We are a children's charity that lends prosthetic hands. Our wearers have a working wrist and part of the palm, but no fingers. They need to hold a cup, a handlebar or a toy with the affected hand, and they want something that other children envy. We therefore want a wrist-powered prosthetic hand that also carries a small foam-dart launcher.

The hands live in playgrounds and school bags. They are dropped, pulled and lent again after refurbishment. Families cannot repair or retune them between visits. Our volunteers assemble and service them with hand tools. Every child measures differently, so each hand is made to one child's sizes; those below are for the reference child, left hand.

The wearer must be able to open the grip at will. The limb must not be pinched, and the load on it must be spread and padded. The launcher must come off without tools for school.

| Need | Target or limit |
|---|---|
| Volume | 200 hands a year |
| Residual hand | 55 mm wide, 32 mm thick, 45 mm beyond the wrist axis, rounded at its end |
| Straps in stock | hook-and-loop, 50 mm (forearm) and 25 mm (hand) |
| Wrist effort | 4 N m at most, in either direction, without damage |
| Pinch at the fingertips | 10 N at any opening, within that effort |
| Held object | 0.5 kg, up to 55 mm across |
| Wrist movement from open to shut | 35° at most |
| Adjustment of the wrist angle at which the hand shuts | at least 12° |
| Mass without straps | 300 g at most |
| Fingertips ahead of the wrist axis | 175 mm at most |
| Overall width | 120 mm at most |
| Launcher supplies | 8 mm foam darts, 70 mm long; rubber band 90 × 3 mm, 10 N at most |
| Surroundings | 0 to 45 °C, drops from 1 m |
| Materials and bought parts | €40 a hand |

**Design reasoning**

**What the wrist has to give**

The wrist is the only source of power, so I start there. A 10 N pinch about 74 mm from a knuckle needs 0.74 N m at the fingers. To admit a 55 mm object at that radius, the fingers must swing at least 2 × asin(55/148) = 44°. I choose 54.5°, which leaves room for the rubber and for the shape of the thumb. A one-to-one drive would then use 54.5° of wrist, and the limit is 35°. I aim for about 29°, a ratio of 1.9. Without friction that costs 0.74 × 1.9 = 1.4 N m on average, which leaves a useful part of the 4 N m for plain bearings.

**Pushing the fingers open as well as pulling them shut**

Cords over the knuckles would be light and cheap. But a cord only pulls, so an elastic must open the hand, and the wearer works against that elastic in every grip. Cords also stretch and fray, and the families can't retune them. I use a rigid linkage: bending the wrist down shuts the hand, and straightening it pushes the fingers open.

The rod sits above the wrist axis. There it pulls when the hand bends down, and it stays clear of the limb and thumb. It hooks into the cuff 59 mm behind the axis and 33 mm above it. Forward of the wrist it pulls a bar through a tunnel in the palm's roof, and a 39 mm link takes the motion down to a crank under the knuckle. The bar travels 15 mm. The crank is 15.2 mm long and stands nearly square to the link at the pinch, so 10 N there needs 0.74/0.0152 = 49 N in the link. A 10 mm crank would need 74 N.

The rod's lever about the wrist is shortest, 22 mm, with the fingers open. Full effort gives 4/0.022 = 180 N there. With the rod at its shortest setting the lever is 18 mm and the load 220 N. I size the linkage for that in both directions, because the fingers' own stops end the wrist's stroke: the thumb's rubber pad when shutting, and two horns against the knuckle housing when opening.

The four fingers are one block on one pin. Separate fingers would wrap round objects better, but they would need more pivots and a way to share the force. The thumb is fixed.

**One child, one size**

Injection moulding loses on the first sum. A €5,000 tool for one shell, spread over 200 hands, is €25 a hand, and it makes only one size. I print the structure and buy standard dowels and screws. Cuff, palm, knuckle housing, thumb, fingers and launcher body are PLA, which is stiff and cheap. Wrist pins, linkage and launcher carriage are PETG, which is tougher.

Layers decide how each piece lies. The cuff stands on its lower edges, so its layers run along the arms. The fingers lie on their side, with layers from knuckle to tip. Rod end and clevis lie flat, with layers along the pull. Bores that turn on dowels are reamed 0.05 mm over the pin. Printed slides get 0.1 to 0.3 mm a face.

A solid finger block of roughly 70 × 25 × 60 mm would weigh 130 g, nearly half the allowance. Fingers and thumb are therefore hollow, with 1.8 mm walls. Each room is gabled so that it prints without inner support.

**Holding the limb without crossing it**

A single wrist axle would pass through the limb. I use a short pin on each side, standing in the whole 5.4 mm of the cuff's arm. A small cross screw keys each pin, so the hinge's drag cannot turn it. Each pin carries about 120 N at full effort, over 4.3 × 9.8 mm of palm wall: 2.8 MPa.

The socket is 34 mm high between its foam liners, for a 32 mm limb. The limb presses down with up to 157 N on a trough in the thumb's plate, which is 6 mm thick there. It presses up with up to 231 N on the back of the wrist. The spine that houses the bar would take that on a strip at most 18 mm wide, so I put an arched saddle across it, 56 × 42 mm along its curve. That gives 231/(56 × 42) = 98 kPa.

**Setting the hand to the child**

The rod is a turnbuckle with right- and left-hand threads of 2.5 mm pitch, so one turn changes it by 5 mm. It runs from 2.5 mm shorter to 7.5 mm longer than nominal. The angle at which the hand shuts moves from 20° to 35° down, and the opening stays the same. A rubber plug in each stud holds the setting and takes up the thread play at light loads.

**A toy that comes off**

The launcher slides onto a dovetail across the palm's roof. The dovetail lies square to the shot, so its flanks take the kick and a light printed catch is enough to hold it. The knobs stand 90 mm apart for the stock band. A carriage draws back 82.5 mm, so a shot stores about 10 × 0.0825/2 = 0.41 J. A hard stop would put that into the printed wings, so a soft rubber buffer gives the carriage up to 6.5 mm to stop in. The hood takes the 8 mm dart.

**Assembly and service**

The thumb's plate slides under the palm, and the knuckle housing slides across its front. One M3 screw in a brass insert locks each. The fingers, link and bar go in from the front as one string, followed by the 4 mm knuckle pin and its set screw. The rod hooks into the cuff standing upright and swings down. Then come the wrist pins, the clevis pin and the launcher. Liners are glued foam, renewed between loans. There are no cables or hoses. The price of the compact front is that the housing comes off only after the fingers and linkage are out.

**Check against the brief**

- Volume and individual sizes: not shown yet. No mould belongs to one size, but the printing hours for 200 hands must be worked out, and sizes other than the reference child's drawn.
- Residual hand: met in the socket's middle, 34 mm between liners for 32 mm, and 56 mm between the sills for 55 mm. At 45 mm depth the socket has narrowed to about 23 mm, so the fit of the rounded end is to be tested.
- Limb: load spread and padded. Pinching between cuff and palm isn't shown, nor the cuff's pressure on the forearm; both must be worked out.
- Straps: met, with 57 mm slots for 50 mm on the cuff and 33.5 mm for 25 mm on the palm.
- Full effort of 4 N m: to be tested. The rod's 27 mm² shank sees 220/27 = 8 MPa. The bar sees more: drawn back with the rod longest, it is bent by about 70 N at 19.4 mm from the tunnel's mouth, which gives 14 MPa on 8 × 8.6 mm. The cuff's ledge behind the rod's head is loaded across its layers and needs watching too.
- Pinch of 10 N: at the nominal setting I estimate 1.8 N m half open, 2.5 wide open and 2.8 shut, friction included. With the rod longest the shut pinch costs more and the margin is thin. To be worked out and tested there; above 4 N m, the bar needs a slicker guide.
- Object: 65 mm opening for 55 mm, met. Holding 0.5 kg relies on the rubber's friction, to be tested.
- Wrist movement: 29° nominal and 32° with the rod shortest, before play. Play adds a few degrees as the effort reverses. The nominal setting leaves 6° for that; the shortest leaves only 3°, so it is to be tested there. If play takes more, the rod may only go 1 mm shorter, which leaves 5° for play and 13° of adjustment.
- Adjustment: met, 35 − 20 = 15° for 12°.
- Mass: 215 to 250 g by estimate, under the limit; to be weighed.
- Reach: met, 159 of 175 mm with the fingers open.
- Width: met, 106 of 120 mm over the band knobs.
- Launcher supplies and removal: knobs, hood and catch are made for them; a few newtons on the catch should free it. To be tested.
- Temperature: PLA keeps its shape at 45 °C, but a closed car in the sun will soften it. Creep under load is to be tested.
- Drops from 1 m: to be tested.
- Cost: not costed; the parts list must be priced before release. Printing, standard dowels and the one-piece finger block serve the €40.

I accept some weaknesses. Play in the linkage lets the fingers move several degrees when the effort reverses, though not during a grip. Small things are pinched on the end of the thumb, not in its dish. The 4 × 70 mm knuckle pin is longer than dowels of that diameter usually come, so it is cut from ground rod and its ends are chamfered. The 98 kPa at full effort stays open: it needs trying on wearers, over time, and a larger saddle if it marks their skin.

One weakness I don't accept: nothing stops the adjuster at its long end, so the volunteer must count turns, and a miscount can leave too little thread to hold the rod when a child grips a handlebar. Each stud therefore has a groove 1 mm wide across its upper flat, which the barrel covers as long as at least 6.75 mm of thread is engaged. Before any hand is released, the volunteer takes the launcher off and looks square onto the rod from above. No hand may go out with a groove in sight. A child can still turn the barrel between visits, so the rod needs a lock, which isn't in the model yet.

design.py (build123d, millimetres) builds the pieces and their assembly, and ends with product, the parts list, where each made piece names the folder of its shop programs. Its other words: bodies: what moves as one, the first standing still; joins: how the copies of a body hold; joints: a tree, each at 0 in the pose drawn; after: joints that move first; holds_by: the pair that keeps a setting, or hand, or load; stops: copies that meet at the end of a range; loops: pins that close a linkage; order: each copy with the way it comes from, and how far; show: about six seconds of the product at work; stands: false if it is held, hung or bolted down; mounted: what a wall, door or bench holds; bends: pressed aside as the other moves; yearly: how many are made in a year; spec: the ratings, loads, sizes and flows of such a product; turn: leaves its place by turning; lead: screwed in along its way; tools: tool points with their payload. Part 1 of 2:

FILE: design.py
"""Wrist-driven printed left hand with a dart launcher module.

Bending the wrist down pulls the rod, the bar in the palm's roof and the link,
which turns the finger block against the fixed thumb. Straightening opens it.
Cuff, palm, housing, thumb and launcher share the wrist axis as their origin:
x toward the fingers, y across the hand, z out of its back.

29 degrees at the wrist close the fingers through 55, from a grip 65 wide. Both stops are the fingers' own, so the adjuster
shifts the whole stroke: it runs from 12 up to 20 down with the rod shortest, and from 12 down to 35 down with it longest.
With dry friction, 10 N of grip takes 1.8 N m at the wrist half open, 2.5 wide open and 2.8 with the fingers shut.
The wearer's full 4 N m gives 22, 16 and 14 N, and loads the rod with 180 N at most; 220 with it shortest, 145 with it longest.
The wearer is the only drive: the hand has no motor, wire, board or cell.
It works with hook-and-loop straps, 50 and 25 wide, and the launcher with a rubber band 90 x 3 of 10 N at most
and darts of 8 mm foam cord, 70 long: these are fitted with the wearer, and are not drawn.
"""
import math
from bisect import bisect
from itertools import accumulate, pairwise

from build123d import *


# ---- Axes, as (x, z) from the wrist
WRIST_HEIGHT = 69
KNUCKLE = (83, 20)  # inside the housing
ROD_HEAD = (-59.1, 32.7)
ROD_LENGTH = 44
BAR_Z = 26.5
LINK_PIN = (53, BAR_Z)
CRANK, CRANK_LEAD = 15.2, 10  # below the knuckle and so many degrees ahead: square to the link near the pinch
KNUCKLE_OPEN, KNUCKLE_SHUT = -10, 44.5
ADJUST = (-2.5, 7.5)  # change of the rod's length: any shorter, the barrel would meet the forearm and the launcher's tail

# ---- Fits
WALL, GABLE, ROOM_CORNER = 1.8, 1.05, 3.2  # hollow fingers and thumb: wall, slope of the roof, corner of the floor
PLAY = 0.3  # round a printed slide
SIDE_GAP, FORK_GAP = 0.4, 0.3  # on each side; room for a face that is printed on support
DOVETAIL_GAP = 0.2
PIN_D, PIN_LENGTH = 3, 14  # ISO 2338 dowels, pushed into reamed seats
RUN = 0.05  # a reamed bore that turns on a dowel is so much wider
SNUG = 0.15  # an upright printed hole shrinks by this
PUNCH_D = 2  # a dowel is pushed out through this
SET_D, SET_PITCH, SET_LENGTH = 4, 0.7, 8  # ISO 4026: it shuts a dowel in, and carries no load
SCREW_D, SCREW_LENGTH, SCREW_CLEAR, SCREW_HEAD_D, SCREW_HEAD_H = 3, 8, 3.4, 6.72, 1.86  # ISO 10642
PILOT = 0.85  # set screws and stop screw form their own threads in holes of this share of their size, and so stay put
INSERT_D, INSERT_LENGTH = 4, 4  # brass heat-set inserts, for the screws that carry load and are undone in service
EYE_R = 4.3  # of bar and link

# ---- Cuff. Rows: x, half width, height of the crown, fullness
CUFF_MID, CUFF_KEEL = 2, -24
CUFF_SKIN = [(-94, 35.6, 28.6, 2.6), (-92.5, 37.2, 30, 2.6), (-87, 39.2, 31.4, 2.5), (-79, 40.9, 32.8, 2.5), (-70, 41.2, 32.8, 2.5),
             (-55, 40, 31.6, 2.8), (-40, 38.4, 31.6, 3.3), (-25, 36.9, 31.6, 3.6), (-10, 36.6, 31.6, 3.4), (9, 36.6, 31.6, 3.4)]
CUFF_ROOM = [(-95, 33.6, 27, 2.6), (-86, 35.6, 27.6, 2.55), (-73, 37.6, 29.6, 2.5), (-57, 36.6, 29, 2.65), (-48, 35.6, 26.6, 2.85),
             (-40, 34.6, 27, 3), (-25, 32.8, 27.4, 3.4), (-10, 32.4, 27.6, 3.5), (10, 32.4, 27.6, 3.5)]
CUFF_BOSS = [(-86, 35.5, 29.5, 2.3), (-81, 38, 33, 2.2), (-76.5, 39.3, 37.2, 2.1), (-72.5, 39.6, 39.9, 2.1), (-58, 39.4, 39.9, 2.1),
             (-54.5, 38.6, 39, 2.1), (-52, 36.2, 36, 2.1), (-50.6, 32, 29.5, 2.1)]
CUFF_LOWER_EDGE = [(-95, 17), (-93.5, 5), (-89, -3.4), (-80, -8), (-70, -8.2), (-45, -6.8), (-14, -5.2)]  # alike on both sides
CUFF_SCOOP = [(-51, 33), (-48.2, 29.6), (-44.2, 25.8), (-38.8, 22.8), (-26, 18.8), (-9, 15.8)]
CUFF_LIP = [(-46, 0), (-45.7, 11), (-44.6, 19), (-42, 24.6), (-36.5, 28.3), (-24, 30.6), (-9, 31), (9, 31)]
ARM_END_R, ARM_OUT, ARM_IN = 8, 37.4, 32
ARM_END_ARC = (-99, 155)  # start and sweep: round about the pivot, the arm's end closes on nothing
CUFF_SLOT_X, CUFF_SLOT_Z, CUFF_SLOT_H = (-82.5, -25.3), (6.4, -2.3), 2.5  # for 50 mm hook-and-loop tape
POCKET_REAR, POCKET_HALF, POCKET_FLOOR = -71.6, 9, 26.5
HOOK_X, HOOK_HALF, HOOK_BEND = -66.8, 12.9, 3.5
CUFF_LAND_H, CUFF_LAND_FLARE = 10, 35  # the liner's land widens into the cuff's roof by this angle
LEDGE_GAP, LEDGE_LEAN, LEDGE_TOP = 0.2, 15, 4  # behind the rod's head: gap, angle of its face, length of its top

# ---- Wrist pin: it stands in the whole thickness of the cuff's arm, where a cross screw keys it and keeps it in
WRIST_BORE, WRIST_SEAT, WRIST_PLAY, WRIST_BOSS_D = 10, 9, 0.2, 15  # reamed in palm and arm; the play comes off the pin
WRIST_HEAD_D, WRIST_HEAD_TOP_D, WRIST_HEAD_H, WRIST_HEAD_Y = 12, 9.2, 3.8, 42.3
WRIST_HEAD_SLOT, WRIST_HEAD_HOLE, WRIST_HEAD_DEPTH = 1.3, 3.5, 2.2
CROSS_D, CROSS_LENGTH, CROSS_HEAD_D, CROSS_HEAD_H, CROSS_CLEAR, CROSS_PILOT = 2.2, 9.5, 4.2, 1.8, 2.4, 1.7  # pan head, for plastics
CROSS_LEAN, CROSS_FLAT = 45, 5.2  # it is driven from below and behind, so many degrees from plumb, onto a flat this long

# ---- Palm. Rows: x, y0, y1, z0, z1, fullness above and below, widest line
PALM_REAR, PALM_FRONT, PALM_TOP = -8.8, 64.9, 36.2
NECK = (-43, 43, -10, 35.4, 3, 4.8, 13)
PALM_SKIN = [(PALM_REAR, -41.6, 41.6, -30, PALM_TOP, 4, 3, 4), (0, -43, 43, -30, PALM_TOP, 3.8, 3, 4),
             (13, -45, 44.6, -31, PALM_TOP, 3.6, 3, 5), (24, -45.4, 44.4, -29, PALM_TOP, 3.6, 3, 6),
             (35, -45.6, 43.2, -20, PALM_TOP, 3.7, 3, 8), (43, -45, 41, -13.4, 35.9, 3.6, 3.3, 10.5),
             (49, -43.4, 41, -10.6, 35.2, 3.1, 4.2, 12.5), (53, *NECK), (PALM_FRONT, *NECK)]
PALM_ROOM = [(-10, -37.8, 37.8, -30, 33.8, 4, 3, 4), (0, -39.4, 39.4, -30, 33.8, 3.8, 3, 4), (13, -42.2, 41.8, -27, 33.8, 3.6, 3, 5),
             (24, -42.8, 41.8, -25, 33.8, 3.6, 3, 6), (35, -43, 40.6, -16.5, 33.8, 3.7, 3, 8), (43, -42.4, 38.4, -10.4, 33.4, 3.6, 3.3, 10.5),
             (49, -40.8, 38.4, -7.6, 32.8, 3.1, 4.2, 12.5), (53, -39.8, 38.8, -6.6, 32.6, 3, 4.6, 13), (55.4, -38.4, 37.6, -5.2, 31.4, 3, 4.6, 13)]
PALM_SLOT_X, PALM_SLOTS = (13.5, 47), [(8.8, 4), (-1.2, 3.2)]  # height and width, for 25 mm hook-and-loop tape
PALM_SLIT_Z, PALM_SLIT_H = -2.4, 2.4
PALM_SLIT_THROUGH, PALM_SLIT_FLOOR = 1, 40.6  # it goes through at the rear edge only, and leaves the bore its wall
SPINE_Z, SPINE_HALF, SPINE_NECK = 20.2, 9, 6.4  # carries the bar's tunnel
# The saddle spreads the 231 N on the back of the wrist over 56 x 42: 98 kPa at the wearer's full effort, 45 to 70 in a 10 N grip.
SADDLE_Z, SADDLE_R, SADDLE_ANGLE, SADDLE_T, SADDLE_FRONT = 20, 60, 54, 1.8, 33  # crown, radius and spread of its arch
SADDLE_RIB_Y, SADDLE_RIB_T, SADDLE_FLARE = 22.5, 1.4, (3, 0.8)  # ribs to the roof; length and depth of the relief at its rear edge
RAMP_X, RAMP_SLOPE, RAMP_R = 38.2, 29, 20  # the spine falls with the link over the end of the limb
TUNNEL_NECK_X = 4  # behind this the tunnel guides the bar's shank
FLOOR_CENTRE, FLOOR_R, FLOOR_HALF, FLOOR_T = (17, 40), 60, 22, 2.4  # trough in thumb plate and palm: 34 high between the liners
SILL_REAR, SILL = 8.5, [(28, -20), (28, -7.6), (31, -4.6), (50, -4.6), (50, -20)]  # a ledge on each wall carries the thumb plate
CHANNEL_X, CHANNEL_HALF, CHANNEL_Z = 47, 8, 33
RAIL_X, RAIL_Y, RAIL_TOP, RAIL_HALF, RAIL_NECK = 20, (-20, 20), 39.5, 11, 9.4  # the launcher's dovetail, across the line of the shot
PRONG_X, PRONG_Y, PRONG_T, PRONG_TOP = 22.5, (-4, 31.5), 4, 39.1  # its catch, off the rail's middle so that it goes on one way only
PRONG_GAP, PRONG_SWING = 1, 1.3  # above and behind the prong
DETENT, DETENT_LENGTH, DETENT_PLAY = 0.7, 4, 0.3  # the barb's depth and length, and the travel left when it clicks

# ---- Knuckle housing
HOUSING_REAR, HOUSING_WALL, WINDOW_HALF = 65.7, 70.4, 35.8
HOUSING_NOSE = [(82, -43, 43, -12.2, 35.2, 3.05, 5.4, 13), (86, -42.4, 42.4, -10.6, 34.8, 3.1, 5.2, 13),
                (89.3, -40.4, 40.4, -6.5, 33.5, 3.4, 4.8, 13), (91.2, -37.4, 37.4, 0, 31, 3.6, 4.5, 13)]
TONGUE_X, TONGUE_NECK_X, TONGUE_Z, TONGUE_NECK, TONGUE_TIP = 58.1, 61.9, 13, 8.9, 13
TONGUE_END = 36  # end stop on the far side
TONGUE_LAND = 0.6  # blunts the dovetail's two edges
HOUSING_WINDOWS = [((-33, -9), (6.5, 19.5)), ((21, 33), (6.5, 19.5))]  # lighten the dovetail
CRANK_RELIEF_Y = -12  # the room for the crank runs out into the near one of them
CHEEK_POCKET = [(73, -4), (83, -4), (86, -1), (86, 10), (83, 13), (73, 13)], 4  # outline and depth
HOUSING_SCREW, HOUSING_SCREW_BOSS = (54.4, 16, TONGUE_Z), (9, 12.5)  # draws the dovetail onto its floor; diameters of its boss
KNUCKLE_PIN_D, KNUCKLE_PIN_LENGTH, KNUCKLE_PIN_Y = 4, 70, -39  # cut from ground rod: dowels this thin are shorter
KNUCKLE_SET_D, KNUCKLE_SET_PITCH, KNUCKLE_SET_LENGTH = 5, 0.8, 10  # ISO 4026, behind it
CHEEK_BOSS_D, CHEEK_BOSS_Y = 12, (-33, 25.5)  # seats of the pin
HORN_Y, HORN_BACKING_Z = (8, 20.5), (25, 31.5)  # the fingers' opening stop, and the pads that pass its push on to the palm

# ---- Finger block, about the knuckle. Rows: back (x, z), pad (x, z), half width, half width of the ridge
FINGER_PITCH = 17.6
FINGER = [((8, 4), (8, -18.5), 5.5, 4), ((22.5, 0.3), (24, -24.6), 9, 4.6), ((30, -1.6), (30, -25.4), 9, 3.4),
          ((37, -3.4), (36.5, -26.2), 9, 2.4), ((41, -7), (38.5, -26.6), 9, 3.2), ((49, -13.6), (43, -29.8), 9, 3.6),
          ((57.3, -19.6), (47.6, -33), 9, 2.4), ((60.6, -25.6), (48.6, -34.6), 8, 2.8), ((69, -48.2), (56, -48), 6.6, 2.4),
          ((66.6, -51), (57.7, -51), 5.4, 2), ((65, -52.8), (58.7, -52.8), 3.8, 1.6)]
FINGER_ROOM = [((11.6, 2.8), (12, -19.8), 6.2), FINGER[1], ((36.4, -4), (36.8, -25.2), 9), ((56.6, -19.6), (47.4, -32.8), 9),
               ((60, -25.8), (49, -34.8), 8), ((67.6, -46), (55.6, -46.2), 6.7)]
WEB_BACK, WEB_PAD = (0.12, 0.19, 0.14, 0.08, 0.11, 0.2, 0.11, 0.2), 0.86  # the fingers are fused as far as their last joints, most at the knuckles
WEB_ROOM_BACK, WEB_ROOM_PAD = (0.24, 0.28, 0.22, 0.33), 0.77
FINGER_REACH = 68.5  # a small flat on each nail
HUB_REAR, HUB_TOP, HUB_FRONT, HUB_BOTTOM, HUB_CORNER = -10.2, 12, 10.8, -19, 2.5
HUB_APRON = 6.4
HORN = [(-12.6, 13.3), (-12.6, 10.5), (-9, 6), (0, 11), (-9, 14.2)]  # as it stands with the fingers open
LUG_HALF, LUG_R = 8.4, 4.8
LINK_BAY = [(-14, 5), (-14, -22), (7.4, -22), (7.4, -13), (-1.5, -5), (-9, 5)]
GRIP_T, GRIP_W, GRIP_PROUD = 1, 6, 0.6  # rubber strip, let into each finger's last two joints and round its tip
GRIP_RADII, GRIP_ENDS = (10, 1.5), (7.5, 3.5)  # its bends at the last joint and the tip, and its legs before and after them
HUB_POCKET = [(-12, -11), (5.5, -11), (8.3, -8), (8.3, 4), (2.8, 9.5), (-4.5, 9.5), (-12, 2)]
HUB_MIDDLE_HALF, HUB_LAND = 8, 5  # it bears on the pin in its middle and beside each boss

# ---- Thumb. Rows: back (x, z), pad (x, z), half width, fullness of back and pad
THUMB_Y, THUMB_TIP_Y = -29.3, -28.4
THUMB_ROOT = [((-2, -16), (37, -16), 12.8, 2.5, 2.5), ((-1, -19.6), (36, -19.6), 12.7, 2.5, 2.5), ((4, -26), (32.5, -26), 9.4, 2.6, 2.6)]
THUMB = [((-3.6, -13), (33.6, -15), 10.4, 3, 3), ((0.4, -25), (33.2, -25), 10.1, 3.2, 3), ((5.4, -35.5), (33.2, -34), 9.7, 3.2, 3),
         ((11.4, -45), (33.6, -40), 11.2, 3.2, 2.6), ((21.4, -55.6), (35.5, -44.8), 10.8, 3, 2.3), ((33, -62.8), (40, -48.6), 10.2, 3, 2.2),
         ((43, -64.4), (46.5, -51), 10, 3, 2.2), ((52, -66.6), (54.5, -52.2), 10, 3, 2.2), ((59, -67.6), (59.5, -52.8), 9.4, 3, 2.2),
         ((63, -66.5), (63, -55.4), 7.4, 2.6, 2.2)]
THUMB_TIP = [((56, -66.4), (56, -55.5), 8.5, 2.6, 4), ((63, -69), (63, -53.2), 10.8, 2.6, 4.5), ((72, -67.6), (72, -51.4), 12, 2.6, 5),
             ((79, -65.2), (80, -51.9), 10.9, 2.5, 4.6), ((83.6, -62.2), (85.2, -52.6), 8, 2.5, 3.6), ((86.2, -59.8), (88.2, -53.2), 4.9, 2.6, 3)]
THUMB_PAD, THUMB_PAD_R, THUMB_PAD_AT = (6.2, 9), 3, 20.9  # rubber on the tip: size, corner, and how far along the index finger's last joint
THUMB_REACH = 87.6  # a small flat breaks the edge above it
THUMB_ROOM = [((0.4, -23), (33, -23), 10.2), ((6.4, -35.5), (32.8, -34), 9.6), ((12.4, -44.6), (33.2, -40.4), 10.4), ((22, -54.6), (35.2, -45.2), 10),
              ((33.4, -62), (39.8, -49), 9.4), ((43, -63.8), (46.4, -51.4), 9.2), ((58, -67), (58.6, -53.2), 9), ((72, -66.6), (72, -54), 9), ((79, -64), (80, -53.8), 8)]
THUMB_CHEEK = [(47, 9.3, -61.6, -58), (54.5, 10.6, -65.2, -55), (61.6, 10.7, -66, -51), (63, 10.7, -63.6, -53.6)]  # x, its face from the middle, z0, z1
THUMB_CHEEK_T, THUMB_CHEEK_DROP = 2.4, 2.2  # the far one lies lower
DISH_CENTRE, DISH_RADII = (71, -14), (56, 39.6)  # along the thumb and across it
SEAT_CENTRE, SEAT_R, PLATE_T, PLATE_FRONT = (17, 55.7), 70, 5.2, 42
PLATE_EDGE = [(PALM_REAR, 40.5), (4, 41.9), (17, 42.6), (29, 41.7), (37.5, 39), (PLATE_FRONT, 32)]
WRIST_BAY = 15, 27  # half axes of the room for the wrist, at the plate's rear edge
ARM_BAY = [(PALM_REAR - 1, -5), (PALM_REAR - 1, -22), (-4, -22), (-4, -15.4), (4, -9.8)]  # 5 clear of the cuff's arms at the deepest bend
BELLY_T, BELLY_CHAMFER = 6, 5  # the plate under its trough, and the length in which it thins to the palm's floor
RIB_X, RIB_HALF, RIB_UNDERCUT, RIB_TOP, RIB_END = 22, 9, 1.8, -9.5, 38  # the thumb plate's dovetail, in both sills
RIB_EASE = 0.6  # breaks its corners and its leading end, so that the slot has no sharp notch
PLATE_SCREW, PLATE_INSERT_Z = (35.5, 32, -15.8), -11.2  # locks it

# ---- Rod, measured along it from the head
HEAD_HALF, HEAD_H, HEAD_REAR, HEAD_FRONT, HEAD_CORNER = 8.6, 9, -0.6, 6, 1.5
TRUNNION_D, TRUNNION_END, TRUNNION_PLAY = 7, 12.4, 0.3
SHANK_D, SHANK_GROOVE = 6, (1.4, 0.5)
BARREL_AT, BARREL_LENGTH, BARREL_D, BARREL_DOME = 11.8, 23.5, 14.6, 5
FLUTES, FLUTE_FROM, FLUTE_W, FLUTE_DEPTH = 14, 6.5, 1.9, 1
# At the longest setting 6.75 of each thread is engaged, which carries 145 N at 4 MPa of shear; at the shortest the studs meet.
THREAD_D, THREAD_PITCH, THREAD_DEPTH, THREAD_FLAT = 8.5, 2.5, 1.3, 0.25  # coarse, to run as printed
THREAD_GAP = 0.45  # on the radius: 0.27 square to each flank, and 0.23 once the barrel's bore has shrunk
STUD_FLATS = 5.6  # the studs print lying, with their layers along the pull; only the lower flat, which touches nothing, rests on support
STUD_MARK = 1, 0.5  # width and depth of the groove in each upper flat that shows when the rod is set too long
PLUG_D, PLUG_Y, PLUG_AT = 3, (-0.4, 4.1), 7  # rubber in one side of each stud presses the flanks together and keeps the setting
CLEVIS_REAR, CLEVIS_HALF, CLEVIS_H = -6.1, 6.5, 8  # its nose is round and 4 longer, for the eye
CLEVIS_WINDOW, CLEVIS_WINDOW_AT = (1.8, 2.6), -0.9
CLEVIS_BLIND, CLEVIS_THROAT = -5.5, -3.4  # bottom of the pin's seat, and the blunt edges of the throat
BAR_W, BAR_TONGUE, BAR_FORK, LINK_W = 8, (5, 5.4), (9, 14), 6  # length and width of tongue and fork

# ---- Launcher
BEAM_REAR, BEAM_FRONT, BEAM_TOP, BEAM_SHOULDER, BEAM_UNDER = -21.6, 89.2, 47.4, 43.3, 38.9
BEAM_HALF, BEAM_TOP_HALF = 10, 6.5
GROOVE_END, GROOVE_HALF, GROOVE_WIDE, GROOVE_LIP, GROOVE_FLOOR = 77, 3.9, 5.7, 1.3, 41.6
BASE_UNDER, BASE_TOP = 36.5, 41.4
BASE_EDGE = [(PALM_REAR, 32.8), (13, 29.3), (31.5, 26.5), (41.6, 20.5), (48.8, BEAM_HALF)]
BASE_POCKETS = [((-6, 6.8), (-27, -6)), ((-6, 6.8), (6, 27)), ((33, 42), (-17, 17))]  # in its underside
EAR_EDGE, EAR_TIP_Z = [(-20.8, BEAM_HALF), (-19.6, 15), (-15.5, 19.8), (PALM_REAR, 22)], 41.4
BOW_ROOT, BOW_HEEL, BOW_TIP, BOW_TIP_Z = (65, 11), (75.2, 47.6), (79.8, 51.4), 43.1
BOW_POCKET = [(68.2, 12.9), (80.9, 12.9), (80.9, 15), (86.7, 15), (86.7, 45), (77.5, 45)]
KNOB, KNOB_R, KNOB_LAND_R, KNOB_WAIST, KNOB_TOP = (83, 45.2), 3.7, 5.8, 47.8, 52.7
KNOB_HEAD = [(5.2, 0.8), (5.9, 7.4), (1.6, 7.6), (-2, 7), (-4.2, 4.8), (-5.3, 0.6), (-4, -3.2), (-0.3, -4.5), (3.4, -3)]
STOP_SCREW_AT, STOP_SCREW_PITCH = (-4.5, 0, 36.6), 1.3  # stands in a slot of the carriage's foot; the palm's roof keeps it in
BUFFER, BUFFER_TOP = (10, 12, 5), 45.6  # soft rubber behind the groove's end stops a shot gently, to spare the wings
BUFFER_ROOM, BUFFER_CORNER = 2.5, 1.5  # its pocket: room to bulge on each side, and radius of the corners
BUFFER_MOUTH, BUFFER_MOUTH_R = (7, 14), 2.5  # the rubber is squeezed in through this hole in the pocket's floor

# ---- Carriage
HOOD_Z, HOOD_R, HOOD_BORE_R, HOOD_FLOOR, HOOD_FRONT, HOOD_BACK_WALL = 54.2, 6.7, 4.7, 50.6, -3, 3
POST_T, POST_HALF, POST_TOP, POST_FOOT = 3.5, 5.2, 64.1, 2
WING_TOP, WING_T, WING_HALF = 53, 2.3, 38.5
WING_HOOK = [(-11.9, 35.9), (-15.3, 34.9), (-18, 32), (-19.1, 28), (-17.9, 24), (-15, 19.5), (-13.4, 14.5), (-13.4, 6)]
WING_RIB_Y, WING_RIB_W, WING_RIB_H = (19, 25, 29, 33), 4, 2  # under each wing's neck, along its rear edge
TOE_LENGTH, TOE_TOP = 4, 45.2  # the foot runs on under the groove's end, onto the buffer
STEM_BACK = 2.5  # above the toe the foot stands back under the hood, which gives the buffer its stroke
BAND_SEAT_Z, BAND_SEAT_DEPTH, BAND_SEAT_HALF, BAND_SEAT_R = 48.1, 1, 5.9, 3  # under the wings, close above the foot
DART_D, DART_PINCH, DART_RIB = 8, 0.4, (12, 1.4)  # a rib in the hood holds the foam dart's tail

# ---- Liners of closed-cell EVA foam
LINER_T, LINER_CORNER = 3, 0.5
CUFF_LINER_X, CUFF_LINER_R, CUFF_LINER_TOP, CUFF_LINER_ANGLE, CUFF_LINER_T = (-84, -58), 90, 24.5, 26, 5
SPINE_LINER_RAMP = 12
PALM_LINER_FROM, PALM_LINER_ANGLE, PALM_LINER_W = -9, 42, 42
WRIST_PAD_D = 16

# ---- Places that follow from the sizes
ROD_SLOPE = math.degrees(math.asin((ROD_HEAD[1] - BAR_Z) / ROD_LENGTH))
CLEVIS_PIN = (ROD_HEAD[0] + ROD_LENGTH * math.cos(math.radians(ROD_SLOPE)), BAR_Z)
CRANK_EYE = (CRANK * math.sin(math.radians(CRANK_LEAD)), -CRANK * math.cos(math.radians(CRANK_LEAD)))
CRANK_PIN = (KNUCKLE[0] + CRANK_EYE[0], KNUCKLE[1] + CRANK_EYE[1])
BAR_LENGTH = LINK_PIN[0] - CLEVIS_PIN[0]
LINK_LENGTH = math.dist(LINK_PIN, CRANK_PIN)
LINK_SLOPE = math.degrees(math.asin((BAR_Z - CRANK_PIN[1]) / LINK_LENGTH))
FORK_HALF = LINK_W / 2 + FORK_GAP
HUB_HALF = WINDOW_HALF - SIDE_GAP
ENGAGED = (BARREL_LENGTH + ADJUST[0]) / 2
CROSS_Y = (ARM_IN + ARM_OUT) / 2
PIN_CROSS_WAY = (math.sin(math.radians(CROSS_LEAN)), math.cos(math.radians(CROSS_LEAN)), 0)
CLEVIS_MOUTH = BARREL_AT + BARREL_LENGTH - ROD_LENGTH
CLEVIS_PLUG_Y, CRANK_PLUG_Y = CLEVIS_BLIND + PIN_LENGTH, PIN_LENGTH / 2
CLEVIS_BOSS_Y, CRANK_BOSS_Y = (y + SET_LENGTH + SIDE_GAP for y in (CLEVIS_PLUG_Y, CRANK_PLUG_Y))
KNUCKLE_PLUG_Y = KNUCKLE_PIN_Y + KNUCKLE_PIN_LENGTH
HOUSING_INSERT, PLATE_INSERT = (TONGUE_X, *HOUSING_SCREW[1:]), (*PLATE_SCREW[:2], PLATE_INSERT_Z)
FINGER_Y = [(k - 1.5) * FINGER_PITCH for k in range(4)]
GRIP_LINE = [FINGER[4][1], FINGER[6][1], FINGER[-1][1], FINGER[-1][0]]
GRIP_SLOPES = [math.degrees(math.atan2(a[1] - b[1], b[0] - a[0])) for a, b in pairwise(GRIP_LINE)]
GRIP_BENDS = [b - a for a, b in pairwise(GRIP_SLOPES)]
DRAW = GROOVE_END - HOOD_FRONT + STEM_BACK
CUT = Mode.SUBTRACT


def tangent(radius, angle):
    """How far before a corner its rounding begins."""
    return radius * math.tan(math.radians(angle / 2))


# How far each bend of a grip strip reaches along the finger's surface
GRIP_REACH = [tangent(math.copysign(radius, angle) - GRIP_T + GRIP_PROUD, angle) for radius, angle in zip(GRIP_RADII, GRIP_BENDS)]

# Pads: width, thickness, first leg, and for each bend the radius of the glued face, the angle and the leg after it
CUFF_LINER = (CUFF_LINER_X[1] - CUFF_LINER_X[0], CUFF_LINER_T, 0, (CUFF_LINER_R, CUFF_LINER_ANGLE, 0))
PALM_LINER = (PALM_LINER_W, LINER_T, 0, (FLOOR_R, PALM_LINER_ANGLE, 0))
SADDLE_LINER = (SADDLE_FRONT - PALM_REAR, LINER_T, 0, (SADDLE_R, SADDLE_ANGLE, 0))
SPINE_LINER = (2 * SPINE_HALF, LINER_T, 0, (RAMP_R, RAMP_SLOPE, SPINE_LINER_RAMP))
GRIP = (GRIP_W, GRIP_T, GRIP_ENDS[0], (GRIP_RADII[0], GRIP_BENDS[0], math.dist(*GRIP_LINE[1:3]) - sum(GRIP_REACH)),
        (GRIP_RADII[1], GRIP_BENDS[1], GRIP_ENDS[1]))


def bar_travel(knuckle):
    """How far the bar stands forward when the fingers have closed by this angle."""
    x = KNUCKLE[0] - CRANK * math.sin(math.radians(knuckle - CRANK_LEAD))
    z = KNUCKLE[1] - CRANK * math.cos(math.radians(knuckle - CRANK_LEAD))
    return x - math.sqrt(LINK_LENGTH**2 - (BAR_Z - z) ** 2) - LINK_PIN[0]


def wrist_angle(knuckle, longer=0):
    """How far the wrist is bent down for this angle of the fingers, with the rod set so much longer."""
    x = CLEVIS_PIN[0] + bar_travel(knuckle)
    head, pin = math.hypot(*ROD_HEAD), math.hypot(x, BAR_Z)
    spread = math.acos((head**2 + pin**2 - (ROD_LENGTH + longer) ** 2) / (2 * head * pin))
    return math.degrees(math.atan2(ROD_HEAD[1], -ROD_HEAD[0]) - math.atan2(BAR_Z, -x) + spread)


WRIST_UP, WRIST_DOWN = round(wrist_angle(KNUCKLE_OPEN), 1), round(wrist_angle(KNUCKLE_SHUT), 1)


# ---- Sculpted bodies
def oval(half, up, down, n_up, n_down):
    """A closed outline in XY, 2 x half wide. Fullness 2 is an ellipse, 4 nearly square."""
    edges = []
    for high, n in ((up, n_up), (-down, n_down)):
        turns = [k * math.pi / 400 for k in range(1, 400)]
        fine = [Vector(half * math.copysign(abs(math.cos(t)) ** (2 / n), math.cos(t)), high * math.sin(t) ** (2 / n)) for t in turns]
        fine = [Vector(half, 0), *fine, Vector(-half, 0)]
        run = [0, *accumulate((b - a).length for a, b in pairwise(fine))]
        spots = [(bisect(run, s := run[-1] * k / 12) - 1, s) for k in range(1, 12)]
        points = [fine[i] + (fine[i + 1] - fine[i]) * ((s - run[i]) / (run[i + 1] - run[i])) for i, s in spots]
        ways = [Vector(0, way * math.copysign(run[-1] / 12, high)) for way in (1, -1)]
        edges.append(Edge.make_spline([fine[0], *points, fine[-1]], ways, parameters=list(range(13)), scale=False))
    return Wire(edges)


def even(rows, count):
    """Rows at even steps, on curves that pass through the given ones and never overshoot them."""
    steps = [math.hypot(b[0] - a[0], max(abs(v - u) for u, v in zip(a[1:5], b[1:5]))) for a, b in pairwise(rows)]
    rates = [[(v - u) / h for u, v in zip(a, b)] for (a, b), h in zip(pairwise(rows), steps)]
    inner = [[2 * p * q / (p + q) if p * q > 0 else 0 for p, q in zip(a, b)] for a, b in pairwise(rates)]
    slopes, out = [rates[0], *inner, rates[-1]], []
    for i in range(count):
        s, k = i * sum(steps) / (count - 1), 0
        while k < len(steps) - 1 and s > steps[k]:
            s, k = s - steps[k], k + 1
        t, h = s / steps[k], steps[k]
        out.append([(1 + 2 * t) * (1 - t) ** 2 * a + t * (1 - t) ** 2 * h * p + t * t * (3 - 2 * t) * b + t * t * (t - 1) * h * q
                    for a, b, p, q in zip(rows[k], rows[k + 1], slopes[k], slopes[k + 1])])
    return out


def body(rows, count=24):
    """A smooth solid along x through rows of x, y0, y1, z0, z1, fullness above and below, widest line."""
    return Solid.make_loft([Plane((x, (y0 + y1) / 2, mid), (0, 1, 0), (1, 0, 0)) * oval((y1 - y0) / 2, z1 - mid, mid - z0, above, below)
                            for x, y0, y1, z0, z1, above, below, mid in even(rows, count)])


def arch(rows, count=24):
    """A body of the cuff: the same on both sides."""
    return body([(x, -half, half, CUFF_KEEL, top, n, 2.5, CUFF_MID) for x, half, top, n in rows], count)


def digit(rows, y, count):
    """A smooth solid that bends in the plane at y, through rows of back, pad, half width and fullness."""
    wires = []
    for x0, z0, x1, z1, half, n_back, n_pad in even([(*a, *b, *rest) for a, b, *rest in rows], count):
        back, pad = Vector(x0, y, z0), Vector(x1, y, z1)
        deep = (pad - back).length / 2
        wires.append(Plane((back + pad) / 2, (0, 1, 0), Vector(0, 1, 0).cross(pad - back)) * oval(half, deep, deep, n_pad, n_back))
    return Solid.make_loft(wires)


def faceted(rings):
    """A solid of flat triangles between rings that have the same number of corners."""
    polygons = [rings[0], rings[-1]]
    for a, b in pairwise(rings):
        for k in range(len(a)):
            polygons += [(a[k - 1], a[k], b[k]), (a[k - 1], b[k], b[k - 1])]
    solid = Solid(Shell([Face(Wire.make_polygon(p)) for p in polygons])).fix()
    return solid if solid.volume > 0 else Solid(solid.wrapped.Complemented())


def finger(y):
    """One faceted finger in the plane at y."""
    rings = []
    for (x0, z0), (x1, z1), half, ridge in FINGER:
        corners = [(0, ridge), (0.09, (ridge + 2 * half) / 3), (0.27, half), (0.8, half), (1, half / 2)]  # share of the depth, width
        corners += [(deep, -wide) for deep, wide in reversed(corners)]
        rings.append([(x0 + (x1 - x0) * deep, y + wide, z0 + (z1 - z0) * deep) for deep, wide in corners])
    return faceted(rings)


def web_outline(rows, backs, pad):
    """The strip along the fingers between two shares of their depth, as (x, z): one share at the back for each row, and one at the pad."""
    back, pad = ([(x0 + (x1 - x0) * deep, z0 + (z1 - z0) * deep) for ((x0, z0), (x1, z1), *_), deep in zip(rows, depths)]
                 for depths in (backs, [pad] * len(backs)))
    return back + pad[::-1]


def hollow(rows, y):
    """The room inside a finger or the thumb. It is gabled toward +y, so that it prints without support."""
    rings = []
    for back, pad, half, *_ in rows:
        back, pad = Vector(back[0], y, back[1]), Vector(pad[0], y, pad[1])
        way, wide = (pad - back).normalized(), half - WALL
        deep = min((pad - back).length / 2 - WALL, (2 * wide - ROOM_CORNER - 0.3) / GABLE)
        corners = [(0, wide), (1, wide - GABLE * deep), (1, ROOM_CORNER - wide), (0.5, -wide)]  # share of the depth, width
        corners += [(-share, across) for share, across in corners[:0:-1]]
        rings.append([(back + pad) / 2 + way * share * deep + Vector(0, across, 0) for share, across in corners])
    return faceted(rings)


def thread(z0, z1, datum, hand, gap=0):
    """A threaded rod along z whose crest points to +x at the datum. hand: 1 right, -1 left; gap widens it for the nut."""
    crest, root = THREAD_D / 2 + gap, THREAD_D / 2 + gap - THREAD_DEPTH
    flat = 180 * THREAD_FLAT / THREAD_PITCH
    start = hand * 360 * (z0 - datum) / THREAD_PITCH

    def spot(r, angle):
        return Vector(r, 0, z0).rotate(Axis.Z, start + angle)

    flanks = [Edge.make_spline([spot(crest - THREAD_DEPTH * k / 8, way * (flat + (180 - 2 * flat) * k / 8)) for k in range(9)]) for way in (1, -1)]
    lands = [Edge.make_three_point_arc(*(spot(r, middle + a) for a in (-flat, 0, flat))) for r, middle in ((crest, 0), (root, 180))]
    return Solid.extrude_linear_with_rotation(Face(Wire(flanks + lands)), (0, 0, z0), (0, 0, z1 - z0), hand * 360 * (z1 - z0) / THREAD_PITCH)


# ---- Features that several pieces use
def side(y):
    """The plane at y, with x and z as its axes; its normal points to -y."""
    return Plane.XZ.offset(-y)


def block(xs, ys, zs, mode=Mode.ADD):
    with Locations((min(xs), min(ys), min(zs))):
        Box(*(abs(b - a) for a, b in (xs, ys, zs)), align=Align.MIN, mode=mode)


def round_y(at, d, ys, mode=CUT):
    """A bore or a boss across the hand."""
    with Locations((at[0], sum(ys) / 2, at[1])):
        Cylinder(d / 2, abs(ys[1] - ys[0]), rotation=(90, 0, 0), mode=mode)


def lead_in(at, d, y, way, size=0.4):
    """The chamfer at the mouth of a bore across the hand, which opens toward way (1 or -1)."""
    with Locations(Plane((at[0], y - way * (size + 0.2), at[1]), z_dir=(0, way, 0))):
        Cone(d / 2 - 0.2, d / 2 + size + 1, size + 1.2, align=(Align.CENTER, Align.CENTER, Align.MIN), mode=CUT)


def countersink(at, way, length, sunk=3):
    """The hole of a countersunk screw whose head lies at this point and whose shank points that way."""
    head, clear = SCREW_HEAD_D / 2, SCREW_CLEAR / 2
    section = Wire.make_polygon([(0, 0, -sunk), (head + 0.1, 0, -sunk), (head + 0.1, 0, -0.1), (clear, 0, head - clear), (clear, 0, length), (0, 0, length)])
    add(Plane(at, z_dir=way) * Solid.revolve(Face(section), 360, Axis.Z), mode=CUT)


def hole(at, way, d, depth):
    with Locations(Plane(at, z_dir=way)):
        Cylinder(d / 2, depth, align=(Align.CENTER, Align.CENTER, Align.MIN), mode=CUT)


def prism(plane, points, length, mode=Mode.ADD):
    """A polygon on the plane, extruded along its normal."""
    add(Solid.extrude(plane * Face(Wire.make_polygon(points)), plane.z_dir * length), mode=mode)


def prism_x(points, xs, mode=Mode.ADD):
    prism(Plane.YZ.offset(xs[0]), points, xs[1] - xs[0], mode)


def prism_y(points, ys, mode=Mode.ADD):
    prism(side(ys[1]), points, ys[1] - ys[0], mode)


def prism_z(points, zs, mode=Mode.ADD):
    prism(Plane.XY.offset(zs[0]), points, zs[1] - zs[0], mode)


def round_corner(sketch, near, radius):
    fillet(sketch.vertices().sort_by_distance(near)[0], radius)


def both_sides(points):
    """A section across the hand from its half, as (y, z)."""
    return points + [(-y, z) for y, z in reversed(points)]


def turned(points, angle):
    """Points (x, z) turned about the origin, the way the fingers close."""
    return [(p.X, p.Y) for p in (Vector(x, z).rotate(Axis.Z, -angle) for x, z in points)]


def trough(wall=0):
    """The hollow under the limb, or with a wall its outside: a drum across the hand, its ends at 45 degrees."""
    r, half = FLOOR_R + wall, FLOOR_HALF + 0.4 * wall
    section = Wire.make_polygon([(0, y, z) for y, z in both_sides([(half, -r), (half + r / 4, -0.75 * r), (half + r / 4, 0)])])
    return Pos(FLOOR_CENTRE[0], 0, FLOOR_CENTRE[1]) * Rot(0, 45, 0) * Solid.revolve(Face(section), -90, Axis.Y)


def pad(width, thickness, first, *bends):
    """A strip that runs along x from the origin; a positive angle bends it down. Its top is the glued face."""
    with BuildPart() as strip:
        with BuildSketch(Plane.XZ):
            with BuildLine():
                ends = []
                for depth in (0, thickness):
                    spot, way = Vector(first, -depth), Vector(1, 0)
                    if first:
                        Line((0, -depth), spot)
                    for radius, angle, leg in bends:
                        arc = JernArc(spot, way, radius - math.copysign(depth, angle), -angle)
                        way = arc % 1
                        spot = arc @ 1 + way * leg
                        if leg:
                            Line(arc @ 1, spot)
                    ends.append(spot)
                Line((0, 0), (0, -thickness))
                Line(*ends)
            make_face()
        extrude(amount=width / 2, both=True)
    return strip.part


def arch_place(xs, crown, radius, angle):
    """Where a liner begins that arches across the hand."""
    return Pos(sum(xs) / 2, 0, crown - radius) * Rot(angle / 2, 0, 0) * Pos(0, 0, radius) * Rot(0, 0, 90)


def grip_place(y):
    """Where a finger's rubber strip begins, about the knuckle."""
    x, z = GRIP_LINE[1]
    return Pos(x, y, z) * Rot(0, GRIP_SLOPES[0], 0) * Pos(-GRIP_REACH[0] - GRIP_ENDS[0], 0, GRIP_T - GRIP_PROUD)


def thumb_pad_place():
    """The face on the thumb's tip, z outward: when the fingers are shut, the index finger's strip lies flat on its rubber."""
    x, z = GRIP_LINE[1]
    last_joint = Pos(KNUCKLE[0], THUMB_TIP_Y, KNUCKLE[1]) * Rot(0, KNUCKLE_SHUT, 0) * Pos(x, 0, z) * Rot(0, GRIP_SLOPES[1], 0)
    return last_joint * Pos(THUMB_PAD_AT, 0, -GRIP_PROUD - GRIP_T)


def cross_place(s):
    """The flat under a cross screw's head, z outward, on the near (-1) or far (1) arm."""
    return Pos(0, s * CROSS_Y, 0) * Rot(0, 180 + CROSS_LEAN, 0) * Pos(0, 0, ARM_END_R)


def tongue_outline(gap, front):
    """The dovetail between palm and housing, as (x, z)."""
    neck, tip = TONGUE_NECK + gap, TONGUE_TIP - TONGUE_LAND + gap
    half = [(front, neck), (TONGUE_NECK_X + 0.4 * gap, neck), (TONGUE_X + TONGUE_LAND + 0.4 * gap, tip), (TONGUE_X - gap, tip)]
    return [(x, TONGUE_Z + h) for x, h in half] + [(x, TONGUE_Z - h) for x, h in reversed(half)]


def rib_outline(gap):
    """The dovetail between palm and thumb plate, as (x, z): flanks at 45 degrees."""
    wide, waist, top = RIB_HALF + gap, RIB_HALF - RIB_UNDERCUT + gap, RIB_TOP + gap
    shoulder, ease = RIB_TOP - 1 - 0.4 * gap, RIB_EASE + 0.6 * gap
    half = [(wide - ease, top), (wide, top - ease), (wide, shoulder), (waist, shoulder - RIB_UNDERCUT), (waist, RIB_TOP - 6)]
    return [(RIB_X + w, z) for w, z in both_sides(half[::-1])]


def rib(gap, ys):
    """A length of that dovetail, or with a gap its slot; the end toward the thumb is tapered."""
    rings = [(gap - RIB_EASE / 2, ys[0]), (gap, ys[0] + 2 * RIB_EASE), (gap, ys[1])]
    return Solid.make_loft([Wire.make_polygon([(x, y, z) for x, z in rib_outline(g)]) for g, y in rings], ruled=True)


def rail_outline(gap):
    """The dovetail between palm and launcher, as (x, z)."""
    neck, wide, ease = RAIL_NECK + gap, RAIL_HALF + gap, 0.4 * gap
    half = [(neck, PALM_TOP - 2), (neck, BASE_UNDER + 0.4 - ease), (wide, RAIL_TOP - 0.8 - ease), (wide, RAIL_TOP + gap)]
    return [(RAIL_X + w, z) for w, z in both_sides(half)]


def groove_outline(gap, top):
    """The launcher's undercut groove, or with a gap the carriage's foot, as (y, z)."""
    lip = BEAM_TOP - GROOVE_LIP - 0.4 * gap
    return both_sides([(GROOVE_WIDE - gap, GROOVE_FLOOR + gap / 2), (GROOVE_WIDE - gap, lip - (GROOVE_WIDE - GROOVE_HALF)),
                       (GROOVE_HALF - gap, lip), (GROOVE_HALF - gap, top)])


def detent_outline(catch, base, out):
    """A barb on a leaf's face, toward out (1 or -1), as (y, out): square at catch, with a ramp that leads it in."""
    crest, end = base + out * (DETENT + DOVETAIL_GAP), catch + DETENT_LENGTH
    return [(catch, base - out), (catch, crest), (catch + 1, crest), (end, base), (end, base - out)]


def linkage_way():
    """The tunnel of the bar and the slot of the link, through palm and housing."""
    front, shank, fork = HOUSING_WALL + 1, BAR_W / 2 + FORK_GAP, BAR_FORK[1] / 2 + FORK_GAP
    half = [(shank, PALM_REAR - 1), (shank, TUNNEL_NECK_X), (fork, TUNNEL_NECK_X + 2 * (fork - shank)), (fork, front)]
    prism_z([(x, y) for y, x in both_sides(half)], (BAR_Z - EYE_R - PLAY / 3, BAR_Z + EYE_R + 2 * PLAY / 3), CUT)
    slope = math.radians(RAMP_SLOPE)
    rear = RAMP_X + WALL / math.sin(slope) - (BAR_Z - EYE_R - SPINE_Z) / math.tan(slope) - 1
    low = BAR_Z - EYE_R - (front - rear) * math.tan(slope)
    prism_y([(rear, BAR_Z), (rear, BAR_Z - EYE_R), (front, low), (front, BAR_Z)], (-FORK_HALF - PLAY, FORK_HALF + PLAY), CUT)

# ---- Pieces
def make_cuff():
    # The room for the forearm leaves a land under the rod's pocket, which is the liner's seat
    (rear, front), lip_x = CUFF_LINER_X, CUFF_SCOOP[0][0]
    wide = CUFF_LINER_R * math.sin(math.radians(CUFF_LINER_ANGLE / 2))
    with BuildPart() as land:
        with BuildSketch(Plane.XY.offset(CUFF_LINER_TOP - CUFF_LINER_R + math.sqrt(CUFF_LINER_R**2 - wide**2) - 0.2)):
            Polygon(*[(x, y) for y, x in both_sides([(wide + front - lip_x, lip_x), (wide, front), (wide, rear)])], align=None)
        extrude(amount=CUFF_LAND_H, taper=-CUFF_LAND_FLARE)
        with Locations((0, 0, CUFF_LINER_TOP - CUFF_LINER_R)):
            Cylinder(CUFF_LINER_R, -2 * CUFF_SKIN[0][0], rotation=(0, 90, 0), mode=CUT)

    with BuildPart() as cuff:
        add(arch(CUFF_SKIN, 40))
        with BuildSketch(Plane.XZ):
            with BuildLine():
                lower = Spline(*CUFF_LOWER_EDGE)
                scoop = Spline(*CUFF_SCOOP)
                nose = CenterArc((0, 0), ARM_END_R, *ARM_END_ARC)
                flat = turned([(-CROSS_FLAT / 2, -ARM_END_R), (CROSS_FLAT / 2, -ARM_END_R)], CROSS_LEAN)
                Polyline(lower @ 1, (PALM_REAR, CUFF_LOWER_EDGE[-1][1]), *flat, nose @ 0)
                Line(nose @ 1, scoop @ 1)
                Polyline(scoop @ 0, (CUFF_SCOOP[0][0], 45), (CUFF_LOWER_EDGE[0][0], 45), lower @ 0)
            make_face()
        extrude(amount=50, both=True, mode=Mode.INTERSECT)
        add(arch(CUFF_BOSS).split(Plane.XY.offset(CUFF_SLOT_Z[0] + 4)))
        add(arch(CUFF_ROOM) - land.part, mode=CUT)

        # The edge of the cut-out is blunt where it meets the forearm
        with BuildSketch(Plane.XY.offset(CUFF_SCOOP[-1][1])):
            with BuildLine():
                lip = Spline(*CUFF_LIP[:0:-1], *[(x, -y) for x, y in CUFF_LIP])
                Line(lip @ 0, lip @ 1)
            make_face()
        extrude(amount=20, dir=(0, 0, 1), mode=CUT)

        # Strap slots: the tape goes round the bar between them
        with BuildSketch(Plane.XZ):
            with Locations(*[(sum(CUFF_SLOT_X) / 2, z) for z in CUFF_SLOT_Z]):
                SlotOverall(CUFF_SLOT_X[1] - CUFF_SLOT_X[0], CUFF_SLOT_H)
        extrude(amount=50, both=True, mode=CUT)

        # Pocket of the rod's head; its floor falls away under the barrel
        lip = ROD_HEAD[0] + HEAD_FRONT
        prism_y([(POCKET_REAR, 45), (POCKET_REAR, POCKET_FLOOR), (lip, POCKET_FLOOR), (lip + 1.5, POCKET_FLOOR - 1), (lip + 1.5, POCKET_FLOOR - 5),
                 (lip + 12, POCKET_FLOOR - 5), (lip + 12, 45)],
                (-POCKET_HALF, POCKET_HALF), CUT)

        # Hooked slots: the trunnions pass only while the rod stands upright
        r, (x, z) = (TRUNNION_D + TRUNNION_PLAY) / 2, ROD_HEAD
        low = z + HEAD_REAR - TRUNNION_PLAY / 2
        with BuildSketch(Plane.XZ) as hook:
            Polygon((HOOK_X - r, 45), (HOOK_X - r, low), (x, low), (x, z + r), (HOOK_X + r, z + r), (HOOK_X + r, 45), align=None)
            round_corner(hook, (HOOK_X - r, low), HOOK_BEND + 1.5)
            round_corner(hook, (HOOK_X + r, z + r), HOOK_BEND)
            with Locations(ROD_HEAD):
                Circle(r)
        extrude(amount=HOOK_HALF, both=True, mode=CUT)

        # A ledge under their way takes the rod's push on the whole width of its head
        edge, high = x + HEAD_REAR - LEDGE_GAP, low - POCKET_FLOOR
        prism_y([(edge, low), (edge - LEDGE_TOP, low), (edge - LEDGE_TOP - high, POCKET_FLOOR), (edge - high * math.tan(math.radians(LEDGE_LEAN)), POCKET_FLOOR)],
                (-POCKET_HALF, POCKET_HALF))

        # Wrist pivots: each pin's seat goes through the arm, and the cross screw's hole runs into it
        for s in (-1, 1):
            round_y((0, 0), WRIST_BOSS_D, (s * ARM_IN, s * ARM_OUT), Mode.ADD)
            round_y((0, 0), WRIST_PAD_D + 1, (s * (ARM_IN - 2), s * ARM_IN))
            lead_in((0, 0), WRIST_SEAT, s * ARM_OUT, s, (WRIST_BORE - WRIST_PLAY - WRIST_SEAT) / 2)
            with Locations(cross_place(s)):
                Cylinder(CROSS_CLEAR / 2, 2 * ARM_END_R, mode=CUT)
        round_y((0, 0), WRIST_SEAT, (-50, 50))
    return cuff.part


def make_wrist_pin():
    """Along z, the head's underside at z = 0. Its shoulder stops in the arm's chamfer, so the palm turns free under the head."""
    journal, seat = ((d - WRIST_PLAY) / 2 for d in (WRIST_BORE, WRIST_SEAT))
    shoulder, tip = ARM_OUT - WRIST_HEAD_Y, ARM_IN + 0.1 - WRIST_HEAD_Y
    with BuildPart() as pin:
        with BuildSketch(Plane.XZ):
            Polygon((0, tip), (seat - 0.4, tip), (seat, tip + 0.4), (seat, shoulder + seat - journal), (journal, shoulder), (journal, 0),
                    (WRIST_HEAD_D / 2, 0), (WRIST_HEAD_D / 2, 1), (WRIST_HEAD_TOP_D / 2, WRIST_HEAD_H), (0, WRIST_HEAD_H), align=None)
        revolve(axis=Axis.Z)

        # A driver in the slot turns the pin until its cross hole meets the screw
        block((-WRIST_HEAD_D, WRIST_HEAD_D), (-WRIST_HEAD_SLOT / 2, WRIST_HEAD_SLOT / 2), (WRIST_HEAD_H - WRIST_HEAD_DEPTH, WRIST_HEAD_H), CUT)
        hole((0, 0, 0), (0, 0, 1), WRIST_HEAD_HOLE, WRIST_HEAD_H)
        with Locations(Plane((0, 0, CROSS_Y - WRIST_HEAD_Y), z_dir=PIN_CROSS_WAY)):
            Cylinder(CROSS_PILOT / 2, WRIST_BORE, mode=CUT)
    return pin.part


def make_palm():
    # An arched saddle bears on the back of the wrist. Its ribs run out into the roof at 45 degrees
    rear, half = PALM_REAR - 2, SADDLE_R * math.sin(math.radians(SADDLE_ANGLE / 2))
    with BuildPart() as saddle:
        with BuildSketch(Plane.YZ.offset(rear)) as section:
            with Locations((0, SADDLE_Z - SADDLE_R)):
                Circle(SADDLE_R + SADDLE_T)
                Circle(SADDLE_R, mode=CUT)
            Rectangle(2 * half, PALM_TOP, align=(Align.CENTER, Align.MIN), mode=Mode.INTERSECT)
            fillet(section.vertices(), SADDLE_T / 3)
        extrude(amount=SADDLE_FRONT - rear)
        foot = SADDLE_Z - SADDLE_R + math.sqrt((SADDLE_R + SADDLE_T / 2) ** 2 - SADDLE_RIB_Y**2)
        for y in (-SADDLE_RIB_Y, SADDLE_RIB_Y):
            prism_y([(rear, foot), (SADDLE_FRONT, foot), (SADDLE_FRONT + PALM_TOP - foot, PALM_TOP), (rear, PALM_TOP)], (y - SADDLE_RIB_T / 2, y + SADDLE_RIB_T / 2))

    # The spine follows the bar's tunnel and falls with the link
    with BuildPart() as spine:
        with BuildSketch(Plane.XZ) as profile:
            end = (PALM_FRONT, SPINE_Z - (PALM_FRONT - RAMP_X) * math.tan(math.radians(RAMP_SLOPE)))
            Polygon((rear, SPINE_Z), (RAMP_X, SPINE_Z), end, (PALM_FRONT, PALM_TOP), (rear, PALM_TOP), align=None)
            round_corner(profile, (RAMP_X, SPINE_Z), RAMP_R)
        extrude(amount=SPINE_HALF, both=True)
        for s in (-1, 1):
            flank = [(rear, SPINE_NECK), (TUNNEL_NECK_X, SPINE_NECK), (TUNNEL_NECK_X + 2 * (SPINE_HALF - SPINE_NECK), SPINE_HALF), (rear, SPINE_HALF)]
            prism_z([(x, s * y) for x, y in flank], (SPINE_Z, PALM_TOP), CUT)

    # The room for the limb leaves saddle, spine, sills and a boss standing
    with BuildPart() as room:
        add(body(PALM_ROOM))
        add(saddle.part, mode=CUT)
        add(spine.part, mode=CUT)
        for s in (-1, 1):
            prism_x([(s * y, z) for y, z in SILL], (SILL_REAR, PALM_FRONT), CUT)
        with Locations(Plane(HOUSING_SCREW, z_dir=(1, 0, 0))):
            Cone(*(d / 2 for d in HOUSING_SCREW_BOSS), 1.5, align=(Align.CENTER, Align.CENTER, Align.MIN), mode=CUT)

    # The floor's trough runs out in the palm's front
    with BuildPart() as belly:
        add(trough(FLOOR_T))
        block((PLATE_FRONT - 1, PALM_ROOM[-1][0]), (-50, 50), (-30, SILL[1][1] - 0.4), Mode.INTERSECT)
    with BuildPart() as floor:
        add(trough())
        block((0, PALM_ROOM[-1][0] - 0.5), (-SILL[0][0], SILL[0][0]), (-30, 0), Mode.INTERSECT)

    with BuildPart() as palm:
        add(body(PALM_SKIN, 30))
        add(belly.part)
        add(room.part, mode=CUT)
        add(floor.part, mode=CUT)

        # The saddle's rear edge falls away behind its liner
        with BuildPart(mode=CUT):
            with Locations(Plane((PALM_REAR, 0, SADDLE_Z - SADDLE_R), x_dir=(0, 1, 0), z_dir=(1, 0, 0))):
                Cone(SADDLE_R + SADDLE_FLARE[1], SADDLE_R - SADDLE_FLARE[1], 2 * SADDLE_FLARE[0], align=(Align.CENTER, Align.CENTER, Align.MIN))
            block((rear, SADDLE_FRONT), (-half - 1, half + 1), (0, PALM_TOP), Mode.INTERSECT)

        # Curved seat of the thumb plate
        with BuildSketch(Plane.XZ):
            Polygon((PALM_REAR - 1, 0), (PALM_REAR - 1, -40), (PLATE_FRONT + PLAY, -40), (PLATE_FRONT + PLAY, 0), align=None)
            with Locations(SEAT_CENTRE):
                Circle(SEAT_R, mode=CUT)
        extrude(amount=50, both=True, mode=CUT)
        block((RIB_X, PLATE_FRONT + PLAY), (-SILL[0][0], SILL[0][0]), (-30, 0), CUT)
        add(rib(DOVETAIL_GAP, (-RIB_END, 50)), mode=CUT)
        hole(PLATE_SCREW, (0, 0, 1), INSERT_D, SILL[2][1] - PLATE_SCREW[2] + 1)

        # Wrist pivots
        for s in (-1, 1):
            prism_y([(PALM_REAR - 1, -20), (SILL_REAR - 0.2, -20), (SILL_REAR - 0.2, 10), (PALM_REAR - 1, 24)], sorted((s * ARM_IN, s * (ARM_OUT + PLAY))), CUT)
            round_y((0, 0), WRIST_BOSS_D, (s * (ARM_OUT + PLAY), s * (WRIST_HEAD_Y - 1)), Mode.ADD)
            round_y((0, 0), WRIST_HEAD_D + 2 * PLAY, (s * (WRIST_HEAD_Y - PLAY), s * 50))
        round_y((0, 0), WRIST_BORE, (-50, 50))
        for s in (-1, 1):
            lead_in((0, 0), WRIST_BORE, s * (WRIST_HEAD_Y - PLAY), s, 0.3)
            for x, y in ((PALM_REAR + PALM_SLIT_THROUGH, ARM_OUT), (-WRIST_HEAD_D / 2, PALM_SLIT_FLOOR)):
                block((PALM_REAR - 1, x), (s * y, s * 50), (PALM_SLIT_Z - PALM_SLIT_H / 2, PALM_SLIT_Z + PALM_SLIT_H / 2), CUT)

        # Strap slots
        for s in (-1, 1):
            with BuildSketch(side(s * 42)):
                for z, height in PALM_SLOTS:
                    with Locations((sum(PALM_SLOT_X) / 2, z)):
                        RectangleRounded(PALM_SLOT_X[1] - PALM_SLOT_X[0], height, 1.2)
            extrude(amount=10, both=True, mode=CUT)

        # Dovetail of the housing
        prism_y(tongue_outline(DOVETAIL_GAP, PALM_FRONT + 1), (-50, TONGUE_END), CUT)
        block((TONGUE_X - 1, TONGUE_X), (-TONGUE_END, TONGUE_END), (TONGUE_Z - TONGUE_NECK, TONGUE_Z + TONGUE_NECK))
        countersink(HOUSING_SCREW, (1, 0, 0), TONGUE_X - HOUSING_SCREW[0] + 1)

        # Roof: channel
        block((CHANNEL_X, PALM_FRONT + 1), (-CHANNEL_HALF, CHANNEL_HALF), (CHANNEL_Z, 40), CUT)
        prism_y(rail_outline(0), RAIL_Y)
        slot = PRONG_T / 2 + DOVETAIL_GAP
        block((PRONG_X - slot - PRONG_SWING, PRONG_X + slot), (RAIL_Y[0] - 1, RAIL_Y[1] + 1), (PALM_TOP - 0.2, 45), CUT)

        linkage_way()
    return palm.part


def make_knuckle_housing():
    with BuildPart() as housing:
        add(body([(TONGUE_X - 1, *HOUSING_NOSE[0][1:]), *HOUSING_NOSE]))
        with BuildSketch(Plane.XZ):
            Polygon((HOUSING_REAR, -20), (100, -20), (100, 45), (HOUSING_REAR, 45), align=None)
            Polygon(*reversed(tongue_outline(0, HOUSING_REAR)), align=None)
        extrude(amount=50, both=True, mode=Mode.INTERSECT)
        block((TONGUE_X - 1, HOUSING_REAR), (TONGUE_END, 50), (-20, 45), CUT)
        block((HOUSING_WALL, 100), (-WINDOW_HALF, WINDOW_HALF), (-20, 45), CUT)

        # Lightening
        with BuildSketch(Plane.YZ.offset(TONGUE_X - 1)):
            for ys, zs in HOUSING_WINDOWS:
                with Locations((sum(ys) / 2, sum(zs) / 2)):
                    RectangleRounded(ys[1] - ys[0], zs[1] - zs[0], 2)
        extrude(amount=HOUSING_WALL - TONGUE_X + 2, mode=CUT)
        prism_y(CHEEK_POCKET[0], (-WINDOW_HALF - CHEEK_POCKET[1], WINDOW_HALF + CHEEK_POCKET[1]), CUT)
        block((HOUSING_REAR + WALL, HOUSING_WALL + 1), (WALL - WINDOW_HALF, WINDOW_HALF - WALL), (-20, CRANK_PIN[1] - 2), CUT)

        # Ways for the bar, the link and the crank
        linkage_way()
        block((HOUSING_WALL - 2, HOUSING_WALL + 1), (CRANK_RELIEF_Y, CRANK_PLUG_Y + SET_LENGTH + 1), (CRANK_PIN[1] - 2, TONGUE_Z), CUT)

        # Pads behind the opening stop, and the seat of the insert that locks the dovetail
        for s in (-1, 1):
            block((PALM_FRONT + 0.1, HOUSING_REAR), [s * y for y in HORN_Y], HORN_BACKING_Z)
        hole(HOUSING_INSERT, (1, 0, 0), INSERT_D, INSERT_LENGTH + 2)

        # Seats of the knuckle pin: blind on the thumb side, and shut by a set screw on the other
        for s, y in zip((-1, 1), CHEEK_BOSS_Y):
            round_y(KNUCKLE, CHEEK_BOSS_D, (y, s * WINDOW_HALF), Mode.ADD)
        round_y(KNUCKLE, KNUCKLE_PIN_D + SNUG, (KNUCKLE_PIN_Y - FORK_GAP, 0))
        round_y(KNUCKLE, KNUCKLE_PIN_D, (0, KNUCKLE_PLUG_Y))
        round_y(KNUCKLE, PILOT * KNUCKLE_SET_D, (KNUCKLE_PLUG_Y - 0.5, 50))
        lead_in(KNUCKLE, KNUCKLE_PIN_D, CHEEK_BOSS_Y[0], 1)
    return housing.part
